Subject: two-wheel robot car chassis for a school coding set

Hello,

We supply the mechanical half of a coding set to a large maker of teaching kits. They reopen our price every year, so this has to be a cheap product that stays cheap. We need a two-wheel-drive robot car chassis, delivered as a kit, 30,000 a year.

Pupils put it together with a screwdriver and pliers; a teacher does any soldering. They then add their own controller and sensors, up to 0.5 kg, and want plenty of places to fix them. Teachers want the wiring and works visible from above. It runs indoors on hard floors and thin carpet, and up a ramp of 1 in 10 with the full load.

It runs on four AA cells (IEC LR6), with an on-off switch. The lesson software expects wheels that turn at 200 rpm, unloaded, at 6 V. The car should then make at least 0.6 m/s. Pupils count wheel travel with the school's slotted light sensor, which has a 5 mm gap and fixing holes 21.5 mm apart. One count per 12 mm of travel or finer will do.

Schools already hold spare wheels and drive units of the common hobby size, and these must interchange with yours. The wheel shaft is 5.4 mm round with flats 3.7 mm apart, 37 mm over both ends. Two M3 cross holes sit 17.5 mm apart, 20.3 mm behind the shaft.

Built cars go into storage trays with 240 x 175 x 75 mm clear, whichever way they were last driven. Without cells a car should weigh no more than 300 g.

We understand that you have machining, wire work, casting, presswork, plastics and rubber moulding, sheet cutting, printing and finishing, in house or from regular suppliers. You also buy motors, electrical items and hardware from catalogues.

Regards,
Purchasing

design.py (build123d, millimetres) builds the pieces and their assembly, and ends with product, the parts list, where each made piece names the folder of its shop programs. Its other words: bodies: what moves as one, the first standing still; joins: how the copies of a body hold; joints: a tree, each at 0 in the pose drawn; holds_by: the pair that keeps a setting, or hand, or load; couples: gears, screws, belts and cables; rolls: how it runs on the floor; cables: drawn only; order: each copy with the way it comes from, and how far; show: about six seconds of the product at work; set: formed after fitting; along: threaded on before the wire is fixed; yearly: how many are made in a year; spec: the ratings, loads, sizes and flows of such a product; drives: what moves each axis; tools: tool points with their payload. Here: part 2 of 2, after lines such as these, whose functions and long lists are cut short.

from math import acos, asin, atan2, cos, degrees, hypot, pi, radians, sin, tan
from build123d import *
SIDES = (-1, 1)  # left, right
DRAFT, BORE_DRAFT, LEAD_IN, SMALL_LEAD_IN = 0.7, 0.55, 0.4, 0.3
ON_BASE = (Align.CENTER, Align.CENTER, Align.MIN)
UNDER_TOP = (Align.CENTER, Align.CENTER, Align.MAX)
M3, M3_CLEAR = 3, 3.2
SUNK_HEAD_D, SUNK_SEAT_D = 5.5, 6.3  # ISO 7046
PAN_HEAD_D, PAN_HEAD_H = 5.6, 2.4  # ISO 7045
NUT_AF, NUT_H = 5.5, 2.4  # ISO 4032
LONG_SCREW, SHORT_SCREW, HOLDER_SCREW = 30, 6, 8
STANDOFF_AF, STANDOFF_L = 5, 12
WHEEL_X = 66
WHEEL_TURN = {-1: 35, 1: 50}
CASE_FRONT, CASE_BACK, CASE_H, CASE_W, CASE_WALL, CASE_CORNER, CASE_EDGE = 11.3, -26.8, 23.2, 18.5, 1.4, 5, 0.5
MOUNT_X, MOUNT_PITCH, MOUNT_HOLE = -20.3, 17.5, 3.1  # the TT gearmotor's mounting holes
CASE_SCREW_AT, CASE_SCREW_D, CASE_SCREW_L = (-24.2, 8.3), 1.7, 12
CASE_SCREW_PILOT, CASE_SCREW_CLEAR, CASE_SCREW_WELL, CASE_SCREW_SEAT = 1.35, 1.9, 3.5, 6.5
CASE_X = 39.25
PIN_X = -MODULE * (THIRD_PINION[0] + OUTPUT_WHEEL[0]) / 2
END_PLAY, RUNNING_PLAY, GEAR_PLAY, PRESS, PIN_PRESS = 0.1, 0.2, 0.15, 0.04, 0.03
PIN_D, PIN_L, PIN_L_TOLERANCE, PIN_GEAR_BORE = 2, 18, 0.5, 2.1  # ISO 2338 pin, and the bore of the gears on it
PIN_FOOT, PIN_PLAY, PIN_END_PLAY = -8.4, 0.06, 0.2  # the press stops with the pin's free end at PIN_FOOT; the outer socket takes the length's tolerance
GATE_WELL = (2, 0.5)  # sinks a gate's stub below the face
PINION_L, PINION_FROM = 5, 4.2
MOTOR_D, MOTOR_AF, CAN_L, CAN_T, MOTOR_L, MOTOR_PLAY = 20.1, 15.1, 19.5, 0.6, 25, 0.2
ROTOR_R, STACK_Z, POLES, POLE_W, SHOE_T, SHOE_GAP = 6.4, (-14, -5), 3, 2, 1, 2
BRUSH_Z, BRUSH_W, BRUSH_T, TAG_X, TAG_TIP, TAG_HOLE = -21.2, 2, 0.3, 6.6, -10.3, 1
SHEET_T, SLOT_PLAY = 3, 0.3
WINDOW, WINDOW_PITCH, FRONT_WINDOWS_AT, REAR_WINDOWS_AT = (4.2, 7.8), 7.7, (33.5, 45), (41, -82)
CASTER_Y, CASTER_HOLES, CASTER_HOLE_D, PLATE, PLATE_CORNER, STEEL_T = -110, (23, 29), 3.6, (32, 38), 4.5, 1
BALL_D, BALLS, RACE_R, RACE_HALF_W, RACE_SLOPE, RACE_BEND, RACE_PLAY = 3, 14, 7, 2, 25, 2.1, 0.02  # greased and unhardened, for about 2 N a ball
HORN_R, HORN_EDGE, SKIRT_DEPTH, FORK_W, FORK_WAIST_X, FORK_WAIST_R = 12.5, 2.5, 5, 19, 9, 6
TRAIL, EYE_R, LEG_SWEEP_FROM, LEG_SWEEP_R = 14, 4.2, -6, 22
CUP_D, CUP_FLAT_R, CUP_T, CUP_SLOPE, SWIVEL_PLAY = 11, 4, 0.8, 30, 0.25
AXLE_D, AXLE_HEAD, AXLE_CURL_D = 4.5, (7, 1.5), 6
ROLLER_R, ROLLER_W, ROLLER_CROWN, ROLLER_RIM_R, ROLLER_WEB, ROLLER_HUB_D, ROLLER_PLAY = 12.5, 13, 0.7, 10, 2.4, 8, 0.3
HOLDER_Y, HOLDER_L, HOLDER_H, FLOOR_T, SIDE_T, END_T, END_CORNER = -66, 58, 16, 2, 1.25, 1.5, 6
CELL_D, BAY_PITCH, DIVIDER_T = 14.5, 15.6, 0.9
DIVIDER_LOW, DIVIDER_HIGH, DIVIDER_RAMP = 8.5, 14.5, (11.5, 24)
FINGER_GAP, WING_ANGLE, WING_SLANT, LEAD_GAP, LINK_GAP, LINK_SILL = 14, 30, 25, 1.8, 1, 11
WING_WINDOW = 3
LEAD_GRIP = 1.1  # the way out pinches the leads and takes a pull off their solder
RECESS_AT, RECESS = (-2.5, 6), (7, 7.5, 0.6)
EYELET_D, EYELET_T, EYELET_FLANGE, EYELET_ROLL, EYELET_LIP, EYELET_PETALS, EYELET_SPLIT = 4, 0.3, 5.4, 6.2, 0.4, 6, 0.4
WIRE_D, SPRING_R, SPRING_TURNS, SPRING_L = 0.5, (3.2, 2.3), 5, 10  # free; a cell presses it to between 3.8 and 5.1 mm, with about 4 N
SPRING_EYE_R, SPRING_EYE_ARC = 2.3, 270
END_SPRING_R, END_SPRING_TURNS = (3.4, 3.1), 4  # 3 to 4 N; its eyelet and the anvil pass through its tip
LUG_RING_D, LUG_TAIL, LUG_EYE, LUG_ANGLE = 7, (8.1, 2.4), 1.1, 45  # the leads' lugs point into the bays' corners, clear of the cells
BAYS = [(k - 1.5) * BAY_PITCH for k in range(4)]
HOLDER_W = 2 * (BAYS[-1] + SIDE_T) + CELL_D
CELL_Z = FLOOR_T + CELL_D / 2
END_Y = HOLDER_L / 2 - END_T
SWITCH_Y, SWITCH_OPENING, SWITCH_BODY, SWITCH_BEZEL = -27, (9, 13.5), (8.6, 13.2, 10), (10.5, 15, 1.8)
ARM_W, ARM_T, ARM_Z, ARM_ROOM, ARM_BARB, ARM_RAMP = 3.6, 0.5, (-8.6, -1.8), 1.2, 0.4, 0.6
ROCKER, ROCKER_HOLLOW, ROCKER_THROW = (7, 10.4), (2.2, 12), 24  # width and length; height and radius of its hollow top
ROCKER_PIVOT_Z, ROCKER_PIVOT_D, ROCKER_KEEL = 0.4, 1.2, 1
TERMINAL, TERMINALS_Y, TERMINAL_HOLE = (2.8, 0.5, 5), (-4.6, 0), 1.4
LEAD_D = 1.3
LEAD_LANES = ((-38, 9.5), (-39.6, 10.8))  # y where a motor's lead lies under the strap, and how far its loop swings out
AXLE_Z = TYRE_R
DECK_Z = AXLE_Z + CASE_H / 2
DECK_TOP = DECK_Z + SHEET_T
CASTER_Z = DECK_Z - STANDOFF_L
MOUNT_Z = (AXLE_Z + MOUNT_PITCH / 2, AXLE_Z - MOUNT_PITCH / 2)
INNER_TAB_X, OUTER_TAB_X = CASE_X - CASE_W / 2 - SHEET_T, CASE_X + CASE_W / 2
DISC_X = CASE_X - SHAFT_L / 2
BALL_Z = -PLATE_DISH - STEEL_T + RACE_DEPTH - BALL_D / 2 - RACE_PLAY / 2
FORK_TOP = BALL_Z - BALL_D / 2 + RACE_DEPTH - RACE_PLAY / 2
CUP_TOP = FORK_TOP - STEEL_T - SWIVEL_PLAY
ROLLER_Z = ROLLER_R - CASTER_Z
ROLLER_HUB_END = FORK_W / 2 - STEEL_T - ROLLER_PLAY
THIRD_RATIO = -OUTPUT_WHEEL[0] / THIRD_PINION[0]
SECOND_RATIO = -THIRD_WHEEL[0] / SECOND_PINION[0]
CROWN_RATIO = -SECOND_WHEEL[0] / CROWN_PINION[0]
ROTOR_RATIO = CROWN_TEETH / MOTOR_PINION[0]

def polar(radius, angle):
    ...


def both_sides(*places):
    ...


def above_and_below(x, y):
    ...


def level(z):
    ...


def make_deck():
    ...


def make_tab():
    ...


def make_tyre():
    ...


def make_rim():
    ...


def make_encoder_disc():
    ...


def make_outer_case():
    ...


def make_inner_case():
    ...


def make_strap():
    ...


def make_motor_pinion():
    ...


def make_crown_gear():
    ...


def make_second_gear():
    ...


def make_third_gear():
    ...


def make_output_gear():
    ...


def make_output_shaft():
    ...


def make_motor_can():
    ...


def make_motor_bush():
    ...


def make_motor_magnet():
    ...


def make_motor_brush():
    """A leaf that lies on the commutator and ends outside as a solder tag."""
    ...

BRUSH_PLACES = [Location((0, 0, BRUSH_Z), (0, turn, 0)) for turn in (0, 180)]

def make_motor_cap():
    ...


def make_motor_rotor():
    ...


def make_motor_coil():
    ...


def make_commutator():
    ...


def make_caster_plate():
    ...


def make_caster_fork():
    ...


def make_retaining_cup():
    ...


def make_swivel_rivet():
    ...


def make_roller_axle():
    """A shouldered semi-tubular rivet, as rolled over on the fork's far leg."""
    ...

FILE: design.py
def make_roller():
    bore, hub, side = (AXLE_D + RUNNING_PLAY) / 2, ROLLER_HUB_D / 2, ROLLER_W / 2
    hub_end, slope, land = ROLLER_HUB_END, 0.3, ROLLER_WEB
    with BuildPart() as roller:
        with BuildSketch(Plane.XZ) as section:
            with BuildLine():
                half = [(ROLLER_R - ROLLER_CROWN, side), (ROLLER_RIM_R, side), (ROLLER_RIM_R - slope, ROLLER_WEB / 2),
                        (hub + slope, ROLLER_WEB / 2), (hub, hub_end), (bore + (hub_end - land) * tan(radians(DRAFT)), hub_end), (bore, land)]
                Polyline(*half, *[(r, -z) for r, z in reversed(half)])
                ThreePointArc(half[0], (ROLLER_R, 0), (half[0][0], -side))
            make_face()
            fillet(section.vertices().group_by(Axis.X)[-1], 1)
            fillet(section.vertices().filter_by(lambda v: abs(v.Y) < ROLLER_WEB), 0.8)
        revolve(axis=Axis.Z)
        with Locations((0, 0, hub_end)):  # sinks the gate's stub below the hub's end
            Box(ROLLER_HUB_D, *GATE_WELL, align=(Align.MIN, Align.CENTER, Align.MAX), mode=Mode.SUBTRACT)
    return roller.part


# ---------------------------------------------------------------- cell holder

WING_Y = (FINGER_GAP / 2, END_Y - LEAD_GAP)


def make_holder_tray():
    lean, inside = tan(radians(DRAFT)), BAYS[-1] + CELL_D / 2
    wing_l, wing_y = WING_Y[1] - WING_Y[0], sum(WING_Y) / 2
    with BuildPart() as dividers:
        with BuildSketch(level(FLOOR_T)), Locations((0, LEAD_GAP / 2 + END_T / 4)), GridLocations(BAY_PITCH, 0, 3, 1):
            Rectangle(DIVIDER_T + 2 * lean * (CELL_Z - FLOOR_T), 2 * END_Y - LEAD_GAP + END_T / 2)
        extrude(amount=DIVIDER_HIGH - FLOOR_T, taper=DRAFT)
        with BuildSketch(Plane.YZ):
            low, high = DIVIDER_RAMP
            Polygon((-low, DIVIDER_LOW), (low, DIVIDER_LOW), (high, DIVIDER_HIGH), (-high, DIVIDER_HIGH), align=None)
        extrude(amount=inside, both=True, mode=Mode.SUBTRACT)
        with BuildSketch(level(LINK_SILL)), Locations(*both_sides((BAY_PITCH, END_Y))):  # the spring links pass here
            Rectangle(4 * DIVIDER_T, 2 * LINK_GAP)
        extrude(amount=HOLDER_H, taper=-DRAFT, mode=Mode.SUBTRACT)
    with BuildPart() as wing:  # curls a little over the outer cell, which snaps in past it
        with BuildSketch(Plane.XZ), Locations((BAYS[-1], CELL_Z)):
            Circle(CELL_D / 2 + SIDE_T - 2 * lean * CELL_Z)
            Circle(CELL_D / 2, mode=Mode.SUBTRACT)
            Polygon((0, 0), (CELL_D, 0), polar(2 * CELL_D, radians(WING_ANGLE)), align=None, mode=Mode.INTERSECT)
        extrude(amount=wing_l / 2, both=True)
    with BuildPart() as tray:
        with BuildSketch():
            Rectangle(HOLDER_W, HOLDER_L)
        extrude(amount=HOLDER_H, taper=DRAFT)
        fillet(tray.edges().group_by(Axis.Z)[-1].filter_by(Axis.Y), END_CORNER)
        with BuildSketch(level(FLOOR_T)):
            Rectangle(2 * (inside - lean * (CELL_Z - FLOOR_T)), 2 * END_Y)
        extrude(amount=HOLDER_H, taper=-DRAFT, mode=Mode.SUBTRACT)
        with BuildSketch(level(CELL_Z)):  # the side walls end at the cells' middle
            Rectangle(2 * HOLDER_W, 2 * (END_Y + lean * (CELL_Z - FLOOR_T)))
        extrude(amount=HOLDER_H, taper=-DRAFT, mode=Mode.SUBTRACT)
        add(dividers.part)
        with PolarLocations(0, 2), Locations(*above_and_below(0, wing_y)):
            add(wing.part)
        with BuildSketch(Plane.YZ), Locations((0, CELL_Z)):  # the finger gap widens upward
            Polygon(*[(way * (FINGER_GAP / 2 + z * tan(radians(WING_SLANT))), z) for way, z in ((-1, 0), (1, 0), (1, CELL_D), (-1, CELL_D))], align=None)
        extrude(amount=HOLDER_W, both=True, mode=Mode.SUBTRACT)
        with BuildSketch(), Locations(*both_sides(*above_and_below(inside - WING_WINDOW / 2, wing_y))):  # windows that free the wings
            Rectangle(WING_WINDOW + 2 * lean * CELL_Z, wing_l + 2 * lean * CELL_Z)
        extrude(amount=CELL_Z, taper=DRAFT, mode=Mode.SUBTRACT)
        with Locations((HOLDER_W / 2, LEAD_GAP / 2 - END_Y, FLOOR_T)):  # way out for the leads
            Box(4 * SIDE_T, LEAD_GRIP, HOLDER_H, align=ON_BASE, mode=Mode.SUBTRACT)
        with Locations((RECESS_AT[0], -HOLDER_L / 2, RECESS_AT[1])):
            Box(RECESS[0], 2 * RECESS[2], RECESS[1], mode=Mode.SUBTRACT)
        with Locations(*[(x, end * END_Y, CELL_Z) for x, end in (*EYELETS, MINUS)]):
            Cylinder(EYELET_D / 2, 4 * END_T, rotation=(90, 0, 0), mode=Mode.SUBTRACT)
        with Locations(*[(x, 0, FLOOR_T) for x in BAYS[1:3]]):
            Hole(M3_CLEAR / 2)
        with Locations(*[(x, 0, FLOOR_T) for x in BAYS[::3]]):
            CounterSinkHole(M3_CLEAR / 2, SUNK_SEAT_D / 2, counter_sink_angle=90)
    return tray.part


# The cells lie in series from the plus eyelet at the rear of the left bay to the minus spring at the rear of the right one.
PLUS, MINUS = (BAYS[0], -1), (BAYS[3], -1)  # x, and the end wall: -1 rear, 1 front
EYELETS = (PLUS, (BAYS[2], -1), (BAYS[1], 1), (BAYS[3], 1))
LINK_SPRINGS = ((BAYS[0], 1), (BAYS[2], 1), (BAYS[1], -1))
WALL_FACE_Y = END_Y + tan(radians(DRAFT)) * (CELL_Z - FLOOR_T)
WALL_AT_EYELET = HOLDER_L / 2 - tan(radians(DRAFT)) * CELL_Z - WALL_FACE_Y


def contact_spring(lead, radii, count):
    """A conical contact along z. Its wire first lies flat along the lead, which ends on the cone's base at x = 0."""
    (base_r, tip_r), steps = radii, 12
    cone = [(*polar(base_r + (tip_r - base_r) * t, pi / 2 + 2 * pi * count * t), WIRE_D / 2 + (SPRING_L - WIRE_D) * t)
            for t in (k / (steps * count) for k in range(steps * count + 1))]
    with BuildLine() as coil:
        Spline(*cone, tangents=((-1, 0, 0), (-1, 0, (SPRING_L - WIRE_D) / (2 * pi * count * tip_r))), tangent_scalars=(1, 1))
    turns = [coil.edge().trim(k / steps, (k + 1) / steps) for k in range(steps)]
    path = Wire([*lead.edges(), *turns])
    with BuildPart() as spring:
        with BuildSketch(path ^ 0):
            Circle(WIRE_D / 2)
        sweep(path=path)
    return spring.part


LINK_SLANT = degrees(asin((SPRING_R[0] - SPRING_EYE_R) / BAY_PITCH))


def make_link_spring():
    """Its eye lies under the next bay's eyelet."""
    with BuildLine(level(WIRE_D / 2)) as lead:
        eye = CenterArc((BAY_PITCH, 0), SPRING_EYE_R, 90 - SPRING_EYE_ARC, SPRING_EYE_ARC - LINK_SLANT)
        base = CenterArc((0, 0), SPRING_R[0], 90 - LINK_SLANT, LINK_SLANT)
        Line(eye @ 1, base @ 0)
    return contact_spring(lead.line, SPRING_R, SPRING_TURNS)


def make_end_spring():
    """Its eye lies on the minus lug, under an eyelet of its own."""
    with BuildLine(level(WIRE_D / 2)) as lead:
        CenterArc((0, 0), SPRING_EYE_R, 90, 180)
        CenterArc((0, (END_SPRING_R[0] - SPRING_EYE_R) / 2), (END_SPRING_R[0] + SPRING_EYE_R) / 2, 270, 180)
    return contact_spring(lead.line, END_SPRING_R, END_SPRING_TURNS)


def clinched_eyelet(stack):
    """It goes in from the cell's side, with a stack of that height under its flange, and is rolled over outside; z = 0 is the wall's inner face."""
    bore, barrel, outside = EYELET_D / 2 - EYELET_T, EYELET_D / 2, -WALL_AT_EYELET
    with BuildPart() as eyelet:
        with BuildSketch(Plane.XZ) as section:
            Polygon((bore, outside - EYELET_LIP), (EYELET_ROLL / 2, outside - EYELET_LIP), (EYELET_ROLL / 2, outside), (barrel, outside),
                    (barrel, stack), (EYELET_FLANGE / 2, stack), (EYELET_FLANGE / 2, stack + EYELET_LIP), (bore, stack + EYELET_LIP), align=None)
            rows = section.vertices().group_by(Axis.Y)
            fillet(rows[0] + rows[-1], EYELET_T)
        revolve(axis=Axis.Z)
        with BuildSketch(level(outside)), PolarLocations(barrel + EYELET_T / 2, EYELET_PETALS, start_angle=180 / EYELET_PETALS):  # the roll splits into petals
            Rectangle(EYELET_ROLL, EYELET_SPLIT, align=(Align.MIN, Align.CENTER))
        extrude(amount=-2 * EYELET_LIP, mode=Mode.SUBTRACT)
    return eyelet.part


def make_eyelet():
    return clinched_eyelet(WIRE_D)


def make_long_eyelet():
    """Over the minus lug and the end spring's eye."""
    return clinched_eyelet(2 * WIRE_D)


def make_solder_lug():
    with BuildPart() as lug:
        with BuildSketch():
            Circle(LUG_RING_D / 2)
            Rectangle(*LUG_TAIL, align=(Align.MIN, Align.CENTER))
            with Locations((LUG_TAIL[0], 0)):
                Circle(LUG_TAIL[1] / 2)
                Circle(LUG_EYE / 2, mode=Mode.SUBTRACT)
            Circle((EYELET_D + END_PLAY) / 2, mode=Mode.SUBTRACT)
        extrude(amount=WIRE_D)
    return lug.part


# ---------------------------------------------------------------- switch (bought)

def make_switch_body():
    end, edge, (root, tip) = SWITCH_BODY[1] / 2, SWITCH_OPENING[1] / 2, ARM_Z
    with BuildPart() as arm:  # springs out under the deck; its ramp takes up the sheet's tolerance
        with BuildSketch(Plane.YZ):
            face = [(end, root), (edge + ARM_BARB, -SHEET_T - ARM_RAMP), (edge - ARM_BARB / 2, -SHEET_T + ARM_RAMP / 2), (edge - ARM_BARB / 2, tip)]
            Polygon(*face, *[(y - ARM_T, z) for y, z in reversed(face)], align=None)
        extrude(amount=ARM_W / 2, both=True)
    with BuildPart() as body:
        Box(*SWITCH_BEZEL, align=ON_BASE)
        chamfer(body.edges().group_by(Axis.Z)[-1], SWITCH_BEZEL[2] / 2)
        Box(*SWITCH_BODY, align=UNDER_TOP)
        with Locations(*[(0, way * end, root) for way in SIDES]):
            Box(ARM_W + 2 * ARM_T, 2 * ARM_ROOM, tip + ARM_T - root, align=ON_BASE, mode=Mode.SUBTRACT)
        with PolarLocations(0, 2):
            add(arm.part)
        with Locations(Location((0, 0, ROCKER_PIVOT_Z), (0, 90, 0))):
            Cylinder((ROCKER[1] + RUNNING_PLAY) / 2, ROCKER[0] + RUNNING_PLAY, mode=Mode.SUBTRACT)
            Cylinder((ROCKER_PIVOT_D + END_PLAY) / 2, SWITCH_BODY[0] + END_PLAY, mode=Mode.SUBTRACT)
    return body.part


def make_switch_rocker():
    """About its pivot, which lies along x."""
    with BuildPart() as rocker:
        with BuildSketch(Plane.YZ):
            Circle(ROCKER[1] / 2)
            with Locations((0, -ROCKER_KEEL)):
                Rectangle(2 * ROCKER[1], ROCKER[1], align=(Align.CENTER, Align.MIN), mode=Mode.INTERSECT)
            with Locations((0, sum(ROCKER_HOLLOW))):
                Circle(ROCKER_HOLLOW[1], mode=Mode.SUBTRACT)
        extrude(amount=ROCKER[0] / 2, both=True)
        Cylinder(ROCKER_PIVOT_D / 2, SWITCH_BODY[0], rotation=(0, 90, 0))
    return rocker.part


def make_switch_terminal():
    with BuildPart() as terminal:
        Box(*TERMINAL, align=UNDER_TOP)
        with Locations((0, 0, TERMINAL[0] / 2 - TERMINAL[2])):
            Cylinder(TERMINAL_HOLE / 2, 2 * TERMINAL[1], rotation=(90, 0, 0), mode=Mode.SUBTRACT)
    return terminal.part


# ---------------------------------------------------------------- standard parts

def cross_recess(head_d, z):
    with BuildSketch(level(z)) as recess:
        for turn in (0, 90):
            Rectangle(head_d * 0.52, head_d * 0.13, rotation=turn)
    return recess.sketch


def pan_screw(diameter, length, head_d, head_h):
    with BuildPart() as screw:
        Cylinder(head_d / 2, head_h, align=ON_BASE)
        fillet(screw.edges().group_by(Axis.Z)[-1], head_h * 0.55)
        Cylinder(diameter / 2, length, align=UNDER_TOP)
        chamfer(screw.edges().group_by(Axis.Z)[0], diameter * 0.12)
        extrude(cross_recess(head_d, head_h), -head_h * 0.6, mode=Mode.SUBTRACT)
    return screw.part


def threaded_hexagon(across_flats, length):
    with BuildPart() as hexagon:
        Cylinder(across_flats * 0.6, length, align=ON_BASE)
        chamfer(hexagon.edges().filter_by(GeomType.CIRCLE), across_flats * 0.1)
        with BuildSketch():
            RegularPolygon(across_flats / 2, 6, major_radius=False)
        extrude(amount=length, mode=Mode.INTERSECT)
        Hole(M3 / 2)
    return hexagon.part


def make_short_screw():
    return pan_screw(M3, SHORT_SCREW, PAN_HEAD_D, PAN_HEAD_H)


def make_case_screw():
    return pan_screw(CASE_SCREW_D, CASE_SCREW_L, 1.9 * CASE_SCREW_D, 0.8 * CASE_SCREW_D)


def make_long_screw():
    return pan_screw(M3, LONG_SCREW, PAN_HEAD_D, PAN_HEAD_H)  # a countersunk head would wedge the tab apart


def make_holder_screw():
    head_h = (SUNK_SEAT_D - M3) / 2
    with BuildPart() as screw:
        Cylinder(M3 / 2, HOLDER_SCREW, align=UNDER_TOP)
        chamfer(screw.edges().group_by(Axis.Z)[0], M3 * 0.1)
        Cone(M3 / 2, SUNK_SEAT_D / 2, head_h, align=UNDER_TOP)
        Cylinder(SUNK_HEAD_D / 2, HOLDER_SCREW, align=UNDER_TOP, mode=Mode.INTERSECT)
        extrude(cross_recess(SUNK_HEAD_D, 0), -head_h * 0.8, mode=Mode.SUBTRACT)
    return screw.part


def make_nut():
    return threaded_hexagon(NUT_AF, NUT_H)


def make_standoff():
    return threaded_hexagon(STANDOFF_AF, STANDOFF_L)


def make_gear_pin():
    with BuildPart() as pin:
        Cylinder(PIN_D / 2, PIN_L, align=ON_BASE)
        chamfer(pin.edges().filter_by(GeomType.CIRCLE), PIN_D / 10)
    return pin.part


def make_ball():
    with BuildPart() as ball:
        Sphere(BALL_D / 2)
    return ball.part


# ---------------------------------------------------------------- places

def outward(side, x, y=0, z=AXLE_Z):
    """A frame at a distance x from the centreline, with its z outward and its x toward the nose."""
    return Plane((side * x, y, z), x_dir=(0, 1, 0), z_dir=(side, 0, 0)).location


def gearbox(side):
    return outward(side, CASE_X)


def hung(side, x):
    """A tab's frame, with its head on the deck."""
    return Plane((side * x, MOUNT_X, DECK_TOP), x_dir=(0, side, 0), z_dir=(side, 0, 0)).location


def turned(side, ratio=1):
    return Rot(0, 0, WHEEL_TURN[side] * ratio)


def motor(side):
    return gearbox(side) * Plane((CASE_BACK, 0, 0), x_dir=(0, 1, 0), z_dir=(1, 0, 0)).location


def rotor(side):
    return motor(side) * turned(side, THIRD_RATIO * SECOND_RATIO * CROWN_RATIO * ROTOR_RATIO)


def on_end_wall(x, end):
    """A frame on the inner face of the holder's end wall, with its z along the cell."""
    return Plane((x, HOLDER_Y + end * WALL_FACE_Y, DECK_TOP + CELL_Z), x_dir=(1, 0, 0), z_dir=(0, -end, 0)).location


CASTER = Location((0, CASTER_Y, CASTER_Z), (0, 0, 90))
FLIP = Rot(180, 0, 0)
POSTS = [(x * CASTER_HOLES[1] / 2, CASTER_Y + y * CASTER_HOLES[0] / 2) for x in SIDES for y in SIDES]
MOUNT_NUTS = ((1, MOUNT_Z[0]), (1, MOUNT_Z[1]), (2, MOUNT_Z[1]))  # the deck keeps the upper nut from turning; the lower has a lock nut
ROCKER_AT = (0, SWITCH_Y, DECK_TOP + ROCKER_PIVOT_Z)

if __name__ == "__main__":
    tab, tyre, rim, disc = make_tab(), make_tyre(), make_rim(), make_encoder_disc()
    inner_case, outer_case, strap, gear_pin, case_screw = make_inner_case(), make_outer_case(), make_strap(), make_gear_pin(), make_case_screw()
    shaft, output_gear = make_output_shaft(), make_output_gear()
    third, second, crown, pinion = make_third_gear(), make_second_gear(), make_crown_gear(), make_motor_pinion()
    can, bush, magnet, cap, brush = make_motor_can(), make_motor_bush(), make_motor_magnet(), make_motor_cap(), make_motor_brush()
    armature, coil, commutator = make_motor_rotor(), make_motor_coil(), make_commutator()
    short_screw, long_screw, holder_screw, nut, standoff = make_short_screw(), make_long_screw(), make_holder_screw(), make_nut(), make_standoff()
    ball, link_spring, lug, eyelet, terminal = make_ball(), make_link_spring(), make_solder_lug(), make_eyelet(), make_switch_terminal()
    assembly = Compound(children=[
        Location((0, 0, DECK_Z)) * make_deck(),  # Deck-1
        *[hung(s, x) * tab for s in SIDES for x in (INNER_TAB_X, OUTER_TAB_X)],  # Tab
        *[gearbox(s) * FLIP * inner_case for s in SIDES],  # Inner case
        *[gearbox(s) * outer_case for s in SIDES],  # Outer case
        *[gearbox(s) * Location((*at, CASE_SCREW_SEAT)) * case_screw for s in SIDES for at in above_and_below(*CASE_SCREW_AT)],  # Case screw
        *[gearbox(s) * Location((PIN_X, 0, PIN_FOOT)) * gear_pin for s in SIDES],  # Gear pin
        *[gearbox(s) * turned(s) * shaft for s in SIDES],  # Output shaft
        *[gearbox(s) * turned(s) * output_gear for s in SIDES],  # Output gear
        *[gearbox(s) * Location((PIN_X, 0, 0)) * turned(s, THIRD_RATIO) * third for s in SIDES],  # Third gear
        *[gearbox(s) * turned(s, THIRD_RATIO * SECOND_RATIO) * second for s in SIDES],  # Second gear
        *[gearbox(s) * Location((PIN_X, 0, 0)) * turned(s, THIRD_RATIO * SECOND_RATIO * CROWN_RATIO) * crown for s in SIDES],  # Crown gear
        *[rotor(s) * Location((0, 0, PINION_FROM)) * pinion for s in SIDES],  # Motor pinion
        *[motor(s) * can for s in SIDES],  # Motor can
        *[motor(s) * bush for s in SIDES],  # Motor bush
        *[motor(s) * Rot(0, 0, turn) * magnet for s in SIDES for turn in (0, 180)],  # Motor magnet
        *[motor(s) * cap for s in SIDES],  # Motor cap
        *[motor(s) * place * brush for s in SIDES for place in BRUSH_PLACES],  # Motor brush
        *[rotor(s) * armature for s in SIDES],  # Motor rotor
        *[rotor(s) * Rot(0, 0, 360 * k / POLES) * coil for s in SIDES for k in range(POLES)],  # Motor coil
        *[rotor(s) * commutator for s in SIDES],  # Commutator
        *[gearbox(s) * strap for s in SIDES],  # Strap
        *[outward(s, DISC_X) * turned(s) * disc for s in SIDES],  # Encoder disc
        *[outward(s, WHEEL_X) * turned(s) * rim for s in SIDES],  # Rim
        *[outward(s, WHEEL_X) * turned(s) * tyre for s in SIDES],  # Tyre
        *[outward(s, OUTER_TAB_X + SHEET_T, MOUNT_X, z) * long_screw for s in SIDES for z in MOUNT_Z],  # Long screw
        *[outward(s, INNER_TAB_X - k * NUT_H, MOUNT_X, z) * nut for s in SIDES for k, z in MOUNT_NUTS],  # Nut
        CASTER * make_caster_plate(),  # Caster plate-1
        CASTER * make_caster_fork(),  # Caster fork-1
        CASTER * make_retaining_cup(),  # Retaining cup-1
        CASTER * Location((0, 0, CUP_TOP - CUP_T)) * make_swivel_rivet(),  # Swivel rivet-1
        *[CASTER * Location((*polar(RACE_R, 2 * pi * k / BALLS), BALL_Z)) * ball for k in range(BALLS)],  # Ball
        CASTER * Location((TRAIL, 0, ROLLER_Z), (90, 0, 0)) * make_roller(),  # Roller-1
        CASTER * Location((TRAIL, FORK_W / 2, ROLLER_Z), (90, 0, 0)) * make_roller_axle(),  # Roller axle-1
        *[Location((x, y, CASTER_Z)) * standoff for x, y in POSTS],  # Standoff
        *[Location((x, y, CASTER_Z - STEEL_T)) * FLIP * short_screw for x, y in POSTS],  # Short screw
        *[Location((x, y, DECK_TOP)) * short_screw for x, y in POSTS],  # Short screw
        Location((0, HOLDER_Y, DECK_TOP)) * make_holder_tray(),  # Holder tray-1
        *[on_end_wall(x, end) * link_spring for x, end in LINK_SPRINGS],  # Link spring
        on_end_wall(*MINUS) * Location((0, 0, WIRE_D)) * make_end_spring(),  # End spring-1
        *[on_end_wall(*pole) * Rot(0, 0, LUG_ANGLE) * lug for pole in (PLUS, MINUS)],  # Solder lug
        *[on_end_wall(x, end) * eyelet for x, end in EYELETS],  # Eyelet
        on_end_wall(*MINUS) * make_long_eyelet(),  # Long eyelet-1
        *[Location((x, HOLDER_Y, DECK_TOP + FLOOR_T)) * holder_screw for x in BAYS[::3]],  # Holder screw
        *[Location((x, HOLDER_Y, DECK_Z - NUT_H)) * nut for x in BAYS[::3]],  # Nut
        Location((0, SWITCH_Y, DECK_TOP)) * make_switch_body(),  # Switch body-1
        Location(ROCKER_AT, (-ROCKER_THROW / 2, 0, 0)) * make_switch_rocker(),  # Switch rocker-1
        *[Location((0, SWITCH_Y + y, DECK_TOP - SWITCH_BODY[2])) * terminal for y in TERMINALS_Y],  # Switch terminal
    ])


# ---------------------------------------------------------------- product

MOTOR = "brushed DC motor size 130, 6 V, 9600 rpm, 1.2 A stalled, knurled shaft end"
SWITCH = "snap-in miniature rocker switch KCD11, on-off, 3 A"
NAMES = {-1: "left", 1: "right"}
UP, DOWN, AHEAD, BEHIND = [0, 0, 1], [0, 0, -1], [0, 1, 0], [0, -1, 0]


def copies(piece, count):
    return [f"{piece}-{k + 1}" for k in range(count)]


def of_side(side, piece, count=1):
    """The copies of a piece that belong to one drive."""
    return copies(piece, 2 * count)[count * SIDES.index(side):][:count]


def one(side, piece):
    return of_side(side, piece)[0]


def made(folder, material, finish, **more):
    return {"folder": folder, "material": material, "finish": finish, **more}


def motor_part(material, finish, grams):
    return {"bought": MOTOR, "material": material, "finish": finish, "grams": grams}


def stator_copies(side):
    return [one(side, "Motor can"), one(side, "Motor bush"), one(side, "Motor cap"), *of_side(side, "Motor magnet", 2), *of_side(side, "Motor brush", 2)]


def rotor_copies(side):
    return [one(side, "Motor rotor"), one(side, "Commutator"), *of_side(side, "Motor coil", POLES)]


def drive_bodies(side):
    return {f"{NAMES[side]} wheel": [one(side, piece) for piece in ("Output shaft", "Output gear", "Rim", "Tyre", "Encoder disc")],
            f"{NAMES[side]} third gear": [one(side, "Third gear")],
            f"{NAMES[side]} second gear": [one(side, "Second gear")],
            f"{NAMES[side]} crown gear": [one(side, "Crown gear")],
            f"{NAMES[side]} rotor": [*rotor_copies(side), one(side, "Motor pinion")]}


def drive_joints(side):
    axes = (("wheel", 0, [1, 0, 0]), ("third gear", PIN_X, [1, 0, 0]), ("second gear", 0, [1, 0, 0]), ("crown gear", PIN_X, [1, 0, 0]), ("rotor", CASE_BACK, AHEAD))
    return [{"name": f"{NAMES[side]} {body}", "type": "hinge", "on": "frame", "moves": f"{NAMES[side]} {body}", "at": [side * CASE_X, y, AXLE_Z], "axis": axis}
            for body, y, axis in axes]


def drive_couples(side):
    stages = (("third gear", "wheel", THIRD_RATIO, "Third gear", "Output gear"), ("second gear", "third gear", SECOND_RATIO, "Second gear", "Third gear"),
              ("crown gear", "second gear", CROWN_RATIO, "Crown gear", "Second gear"), ("rotor", "crown gear", side * ROTOR_RATIO, "Motor pinion", "Crown gear"))
    return [{"follows": f"{NAMES[side]} {follows}", "drive": f"{NAMES[side]} {drive}", "ratio": ratio, "between": [one(side, a), one(side, b)]}
            for follows, drive, ratio, a, b in stages]


def drive_joins(side):
    pairs = (("Motor pinion", "Motor rotor", "press"), ("Rim", "Output shaft", "press"), ("Encoder disc", "Output shaft", "press"), ("Tyre", "Rim", "press"),
             ("Output gear", "Output shaft", "press"), ("Gear pin", "Outer case", "press"), ("Strap", "Inner case", "snap"), ("Strap", "Outer case", "snap"))
    return [[one(side, a), one(side, b), how] for a, b, how in pairs]


def put(pieces, way=None, travel=30):
    return {"put": pieces, "from": way, "travel": travel} if way else {"put": pieces}


def drive_groups(side):
    name, out, inward = NAMES[side], [side, 0, 0], [-side, 0, 0]
    return [{"group": f"{name} motor", "steps": [put(stator_copies(side) + rotor_copies(side)), put([one(side, "Motor pinion")], AHEAD, 10)]},
            {"group": f"{name} shaft", "steps": [put([one(side, "Output shaft")]), put([one(side, "Output gear")], inward, 15)]},
            {"group": f"{name} gearmotor", "steps": [
                put([one(side, "Outer case")]),
                *[put([one(side, piece)], inward) for piece in ("Gear pin", "Crown gear", "Second gear", "Third gear")],
                put([f"@{name} shaft"], inward, 40), put([one(side, "Inner case")], inward),
                put(of_side(side, "Case screw", 2), out), put([f"@{name} motor"], BEHIND), put([one(side, "Strap")], BEHIND),
                put([one(side, "Encoder disc")], inward, 10)]},
            {"group": f"{name} wheel", "steps": [put([one(side, "Rim")]), put([one(side, "Tyre")], out)]}]


def drive_mounting(side):
    """The gear case is held up against the deck, and the long screws are drawn snug; heads and nuts bear flat on the tabs."""
    *nuts, lock_nut = of_side(side, "Nut", len(MOUNT_NUTS))
    return [put(of_side(side, "Tab", 2), UP, 35), put([f"@{NAMES[side]} gearmotor"], DOWN, 35),
            put(of_side(side, "Long screw", 2), [side, 0, 0], 35), put(nuts, [-side, 0, 0], 8), put([lock_nut], [-side, 0, 0], 8)]


def lead(colour, *points):
    return {"d": LEAD_D, "finish": f"{colour} plastic", "through": [["frame", list(at), list(heading)] for at, heading in points]}


def tag(side, upper):
    """A motor's solder tag."""
    return side * (CASE_X + TAG_TIP + TAG_HOLE / 2), CASE_BACK + BRUSH_Z, AXLE_Z + (TAG_X if upper else -TAG_X)


def under_strap(side, upper, lane):
    """The way to a motor's tag. The lead is soldered on and laid across the motor's flat before the strap is hooked over it."""
    (tag_x, tag_y, _), (y, loop) = tag(side, upper), LEAD_LANES[lane]
    way, x = 1 if upper else -1, side * (CASE_X - (MOTOR_AF + LEAD_D) / 2)
    return (((x - side * 5, y, AXLE_Z - way * 9), (side, 0, 0)), ((x, y, AXLE_Z - way * 4), (0, 0, way)), ((x, y, AXLE_Z + way * 5), (0, 0, way)),
            (((x + tag_x) / 2, (y + tag_y) / 2, AXLE_Z + way * loop), (-side * 0.2, -1, 0)), (tag(side, upper), (0, -0.5, -way)))


def switch_tag(k):
    return 0, SWITCH_Y + TERMINALS_Y[k], DECK_TOP - SWITCH_BODY[2] - TERMINAL[2] + TERMINAL[0] / 2


def lug_eye(pole):
    across, down = polar(LUG_TAIL[0], radians(LUG_ANGLE))
    return pole[0] + across, HOLDER_Y - WALL_FACE_Y + WIRE_D, DECK_TOP + CELL_Z - down


EXIT_X, EXIT_Y = HOLDER_W / 2, HOLDER_Y - END_Y + LEAD_GAP / 2
FLOOR_Z = DECK_TOP + FLOOR_T + LEAD_D * 0.6
SPLICE_AT = (0, -48, AXLE_Z + 3)  # where the three black leads meet
PAYLOAD_AT = [0, -10, DECK_TOP]
DROP_X, DROP_Y = REAR_WINDOWS_AT[0], REAR_WINDOWS_AT[1] + WINDOW_PITCH

product = {
    "name": "Two-wheel PETG robot car chassis",
    "yearly": 30000,
    "pieces": {
        "Deck": made("deck", "PETG", "clear"),
        "Tab": made("tab", "PETG", "clear"),
        "Rim": made("rim", "ABS", "#e6c619 plastic"),
        "Tyre": made("tyre", "rubber NR", "black rubber"),

        "Encoder disc": made("encoder_disc", "ABS", "black plastic"),
        "Inner case": made("inner_case", "ABS", "clear"),
        "Outer case": made("outer_case", "ABS", "clear"),
        "Output shaft": made("output_shaft", "PA6", "white plastic"),
        "Output gear": made("output_gear", "acetal (POM)", "white plastic"),
        "Third gear": made("third_gear", "PA6", "white plastic"),
        "Second gear": made("second_gear", "acetal (POM)", "white plastic"),
        "Crown gear": made("crown_gear", "PA6", "white plastic"),
        "Motor pinion": made("motor_pinion", "acetal (POM)", "white plastic"),
        "Strap": made("strap", "TPU", "clear", flexible=True),
        "Caster plate": made("caster_plate", "steel DC01", "zinc steel"),
        "Caster fork": made("caster_fork", "steel DC01", "zinc steel"),
        "Retaining cup": made("retaining_cup", "steel DC01", "zinc steel"),
        "Swivel rivet": made("swivel_rivet", "cold-heading steel C10C", "zinc steel", set=True),
        "Roller axle": made("roller_axle", "cold-heading steel C10C", "zinc steel", set=True),
        "Roller": made("roller", "PP", "white plastic"),
        "Holder tray": made("holder_tray", "PP", "black plastic"),
        "Link spring": made("link_spring", "spring steel", "nickel", flexible=True),
        "End spring": made("end_spring", "spring steel", "nickel", flexible=True),
        "Motor can": motor_part("steel DC01", "zinc steel", 6),
        "Motor bush": motor_part("sintered bronze", "bronze", 0.1),
        "Motor magnet": motor_part("ferrite", "dark grey paint", 1.8),
        "Motor cap": motor_part("PA6", "white plastic", 0.9),
        "Motor brush": motor_part("phosphor bronze", "copper", 0.1),
        "Motor rotor": motor_part("electrical steel M400-50A", "steel", 4.6),
        "Motor coil": motor_part("copper", "copper", 0.5),
        "Commutator": motor_part("copper", "copper", 0.2),
        "Switch body": {"bought": SWITCH, "material": "PA6", "finish": "black plastic", "grams": 1.3},
        "Switch rocker": {"bought": SWITCH, "material": "PA6", "finish": "black plastic", "grams": 0.4},
        "Switch terminal": {"bought": SWITCH, "material": "brass C260", "finish": "tin", "grams": 0.05},
        "Eyelet": {"bought": "brass eyelet 4 x 3.5", "material": "brass C260", "finish": "brass", "grams": 0.15, "set": True},
        "Long eyelet": {"bought": "brass eyelet 4 x 4", "material": "brass C260", "finish": "brass", "grams": 0.17, "set": True},
        "Solder lug": {"bought": "solder lug for 4 mm, 0.5 thick", "material": "brass C260", "finish": "tin", "grams": 0.15},
        "Standoff": {"bought": "hex standoff M3 x 12, female at both ends", "material": "brass C360", "finish": "brass", "grams": 1.5,
                     "threads": [{"male": False, "d": M3, "pitch": 0.5, "from": [0, 0, 0], "to": [0, 0, STANDOFF_L]}]},
        "Gear pin": {"bought": f"ISO2338 {PIN_D}x{PIN_L}"},
        "Ball": {"bought": f"BALL {BALL_D}"},
        "Case screw": {"bought": f"TAPPING {CASE_SCREW_D}x{CASE_SCREW_L}"},
        "Long screw": {"bought": f"ISO7045 M3x{LONG_SCREW}", "finish": "blackened steel"},
        "Holder screw": {"bought": f"countersunk cross-recess screw ISO 7046, M3 x {HOLDER_SCREW}", "material": "cold-heading steel C10C", "finish": "zinc steel", "grams": 0.5,
                         "threads": [{"male": True, "d": M3, "pitch": 0.5, "from": [0, 0, (M3 - SUNK_SEAT_D) / 2], "to": [0, 0, -HOLDER_SCREW]}]},
        "Short screw": {"bought": f"ISO7045 M3x{SHORT_SCREW}"},
        "Nut": {"bought": "ISO4032 M3"},
    },
    "bodies": {
        "frame": ["Deck-1"],
        **drive_bodies(-1),
        **drive_bodies(1),
        "caster fork": ["Caster fork-1", "Roller axle-1"],
        "caster roller": ["Roller-1"],
        "rocker": ["Switch rocker-1"],
    },
    "joins": [
        *drive_joins(-1),
        *drive_joins(1),
        ["Swivel rivet-1", "Caster plate-1", "stake"],
        ["Roller axle-1", "Caster fork-1", "stake"],
        *[[eyelet, "Holder tray-1", "stake"] for eyelet in (*copies("Eyelet", len(EYELETS)), "Long eyelet-1")],
        *[[contact, f"Eyelet-{k}", "stake"] for contact, k in (("Solder lug-1", 1), ("Link spring-1", 3), ("Link spring-2", 4), ("Link spring-3", 2))],
        *[[contact, "Long eyelet-1", "stake"] for contact in ("Solder lug-2", "End spring-1")],
        ["Switch body-1", "Deck-1", "snap"],
    ],
    "joints": [
        *drive_joints(-1),
        *drive_joints(1),
        {"name": "caster swivel", "type": "hinge", "on": "frame", "moves": "caster fork", "at": [0, CASTER_Y, CASTER_Z + FORK_TOP], "axis": UP},
        {"name": "caster roller", "type": "hinge", "on": "caster fork", "moves": "caster roller", "at": [0, CASTER_Y + TRAIL, ROLLER_R], "axis": [1, 0, 0]},
        {"name": "switch", "type": "hinge", "on": "frame", "moves": "rocker", "at": ROCKER_AT, "axis": [1, 0, 0], "range": [0, ROCKER_THROW],
         "holds_by": ["Switch rocker-1", "Switch body-1"]},
    ],
    "couples": [*drive_couples(-1), *drive_couples(1)],
    # With both stalled on these cells, each motor gives about 3 mN m; 48:1 at 55% makes that 0.08 N m at the wheel.
    "drives": [{"joint": f"{NAMES[s]} wheel", "by": [one(s, "Motor can"), one(s, "Motor rotor")], "rated": 0.03, "peak": 0.08, "speed": 1200} for s in SIDES],
    "tools": [{"on": "Deck-1", "at": PAYLOAD_AT, "payload_kg": 0.5}],
    "rolls": {"along": AHEAD, "wheels": [["left wheel", "Tyre-1"], ["right wheel", "Tyre-2"], ["caster roller", "Roller-1"]]},
    # One rail: 6 V from four AA cells in series; 0.4 A running free, 1.2 A at rated torque, 2.4 A at most with both motors stalled, on 24 AWG leads (3.5 A).
    # Red: plus lug to the switch, and from the switch to the upper tag of each motor. Black: minus lug to a soldered, sleeved splice, and from there to each lower tag.
    # Each motor has its own pair of leads, and the lugs get theirs before they are riveted in. The motors lie turned over against each other, so that both drive the same way.
    # The switch (3 A) is the stop and cuts both drives. The kit has no fuse, cells, driver or sensor: to steer and back, the owner takes the motors' leads to an H-bridge.
    "cables": [
        lead("red", (lug_eye(PLUS), (1, 0.5, -0.3)), ((BAYS[1] - 3, EXIT_Y, FLOOR_Z), (1, 0, 0)), ((BAYS[3] + 4, EXIT_Y + 0.3, FLOOR_Z), (1, 0, 0)), ((EXIT_X, EXIT_Y, FLOOR_Z), (1, 0, 0)),
             ((EXIT_X + 7, EXIT_Y - 1, FLOOR_Z), (1, 0, 0)), ((EXIT_X + 12, EXIT_Y + 5, FLOOR_Z + 1), (-0.2, 1, 0.2)), ((DROP_X - 0.5, DROP_Y - 6, DECK_TOP + 5), (-0.3, 1, 0)),
             ((DROP_X - 2, DROP_Y, DECK_TOP - 1), DOWN), ((DROP_X - 8, DROP_Y + 4, DECK_Z - 6), (-1, 0.7, 0)), ((12, -48, DECK_Z - 4), (-0.7, 1, 0)), (switch_tag(0), AHEAD)),
        lead("black", (lug_eye(MINUS), (1, 0.6, 0.8)), ((EXIT_X, EXIT_Y, FLOOR_Z + 1.8), (1, 0, 0.2)),
             ((EXIT_X + 9, EXIT_Y - 1, FLOOR_Z + 3), (1, 0, 0)), ((EXIT_X + 15, EXIT_Y + 5, FLOOR_Z + 2), (-0.2, 1, 0)), ((DROP_X + 3, DROP_Y - 6, DECK_TOP + 5), (-0.3, 1, 0)),
             ((DROP_X + 1.5, DROP_Y, DECK_TOP - 1), DOWN), ((DROP_X - 6, DROP_Y + 3, DECK_Z - 10), (-1, 0.3, 0)), ((10, -62, SPLICE_AT[2]), (-1, 0.7, 0)), (SPLICE_AT, AHEAD)),
        *[lead("red", (switch_tag(1), (s, 0, 0)), ((s * 13, -32, AXLE_Z - 4), (s * 0.5, -1, -0.8)), *under_strap(s, True, 0)) for s in SIDES],
        *[lead("black", (SPLICE_AT, AHEAD), ((s * 12, -42, AXLE_Z + 4), (s, 0.2, 0.1)), *under_strap(s, False, 1)) for s in SIDES],
    ],
    "order": [
        *drive_groups(-1),
        *drive_groups(1),
        {"group": "caster", "steps": [
            put(["Caster fork-1"]), put(copies("Ball", BALLS)[::2], UP, 10), put(copies("Ball", BALLS)[1::2], UP, 10),
            put(["Caster plate-1"], UP, 10), put(["Retaining cup-1"], DOWN), put(["Swivel rivet-1"], DOWN),
            put(["Roller-1"], DOWN), put(["Roller axle-1"], [-1, 0, 0]), put(copies("Standoff", 4), UP, 10), put(copies("Short screw", 4), DOWN)]},
        {"group": "holder", "steps": [
            put(["Holder tray-1"]), put(copies("Solder lug", 2), UP, 20), put([*copies("Link spring", 3), "End spring-1"], UP, 20),
            {"put": [*copies("Eyelet", 4)[:2], "Long eyelet-1"], "path": [[0, SPRING_L + 4, 0], [0, 0, 20]]},
            {"put": copies("Eyelet", 4)[2:], "path": [[0, -4, 0], [0, 0, 20]]}]},
        put(["Deck-1"]),
        *drive_mounting(-1),
        *drive_mounting(1),
        put(["@caster"], DOWN, 20),
        put(copies("Short screw", 8)[4:], UP, 10),
        put(["@holder"], UP, 20),
        put(copies("Holder screw", 2), UP),
        put(copies("Nut", 8)[6:], DOWN, 10),
        put(["Switch body-1", "Switch rocker-1", *copies("Switch terminal", 2)], UP, 20),
        *[put([f"@{NAMES[s]} wheel"], [s, 0, 0], 20) for s in SIDES],
    ],
    "show": [
        {"move": {"switch": ROCKER_THROW}, "seconds": 0.5},
        {"move": {"roll": -120}, "seconds": 1.3},
        {"move": {"caster swivel": 180, "roll": -60}, "seconds": 1.2},
        {"move": {"roll": 240}, "seconds": 2.5},
        {"move": {"switch": 0}, "seconds": 0.5},
    ],
    "spec": {
        "size": [206, 158, 68],
        "grams": 275,  # an estimate, without cells
        "volts": 6,
        "loads": [{"on": "Deck-1", "newtons": 5, "way": DOWN, "at": PAYLOAD_AT}, *[{"joint": f"{NAMES[s]} wheel", "newton_metres": 0.08} for s in SIDES]],
    },
}
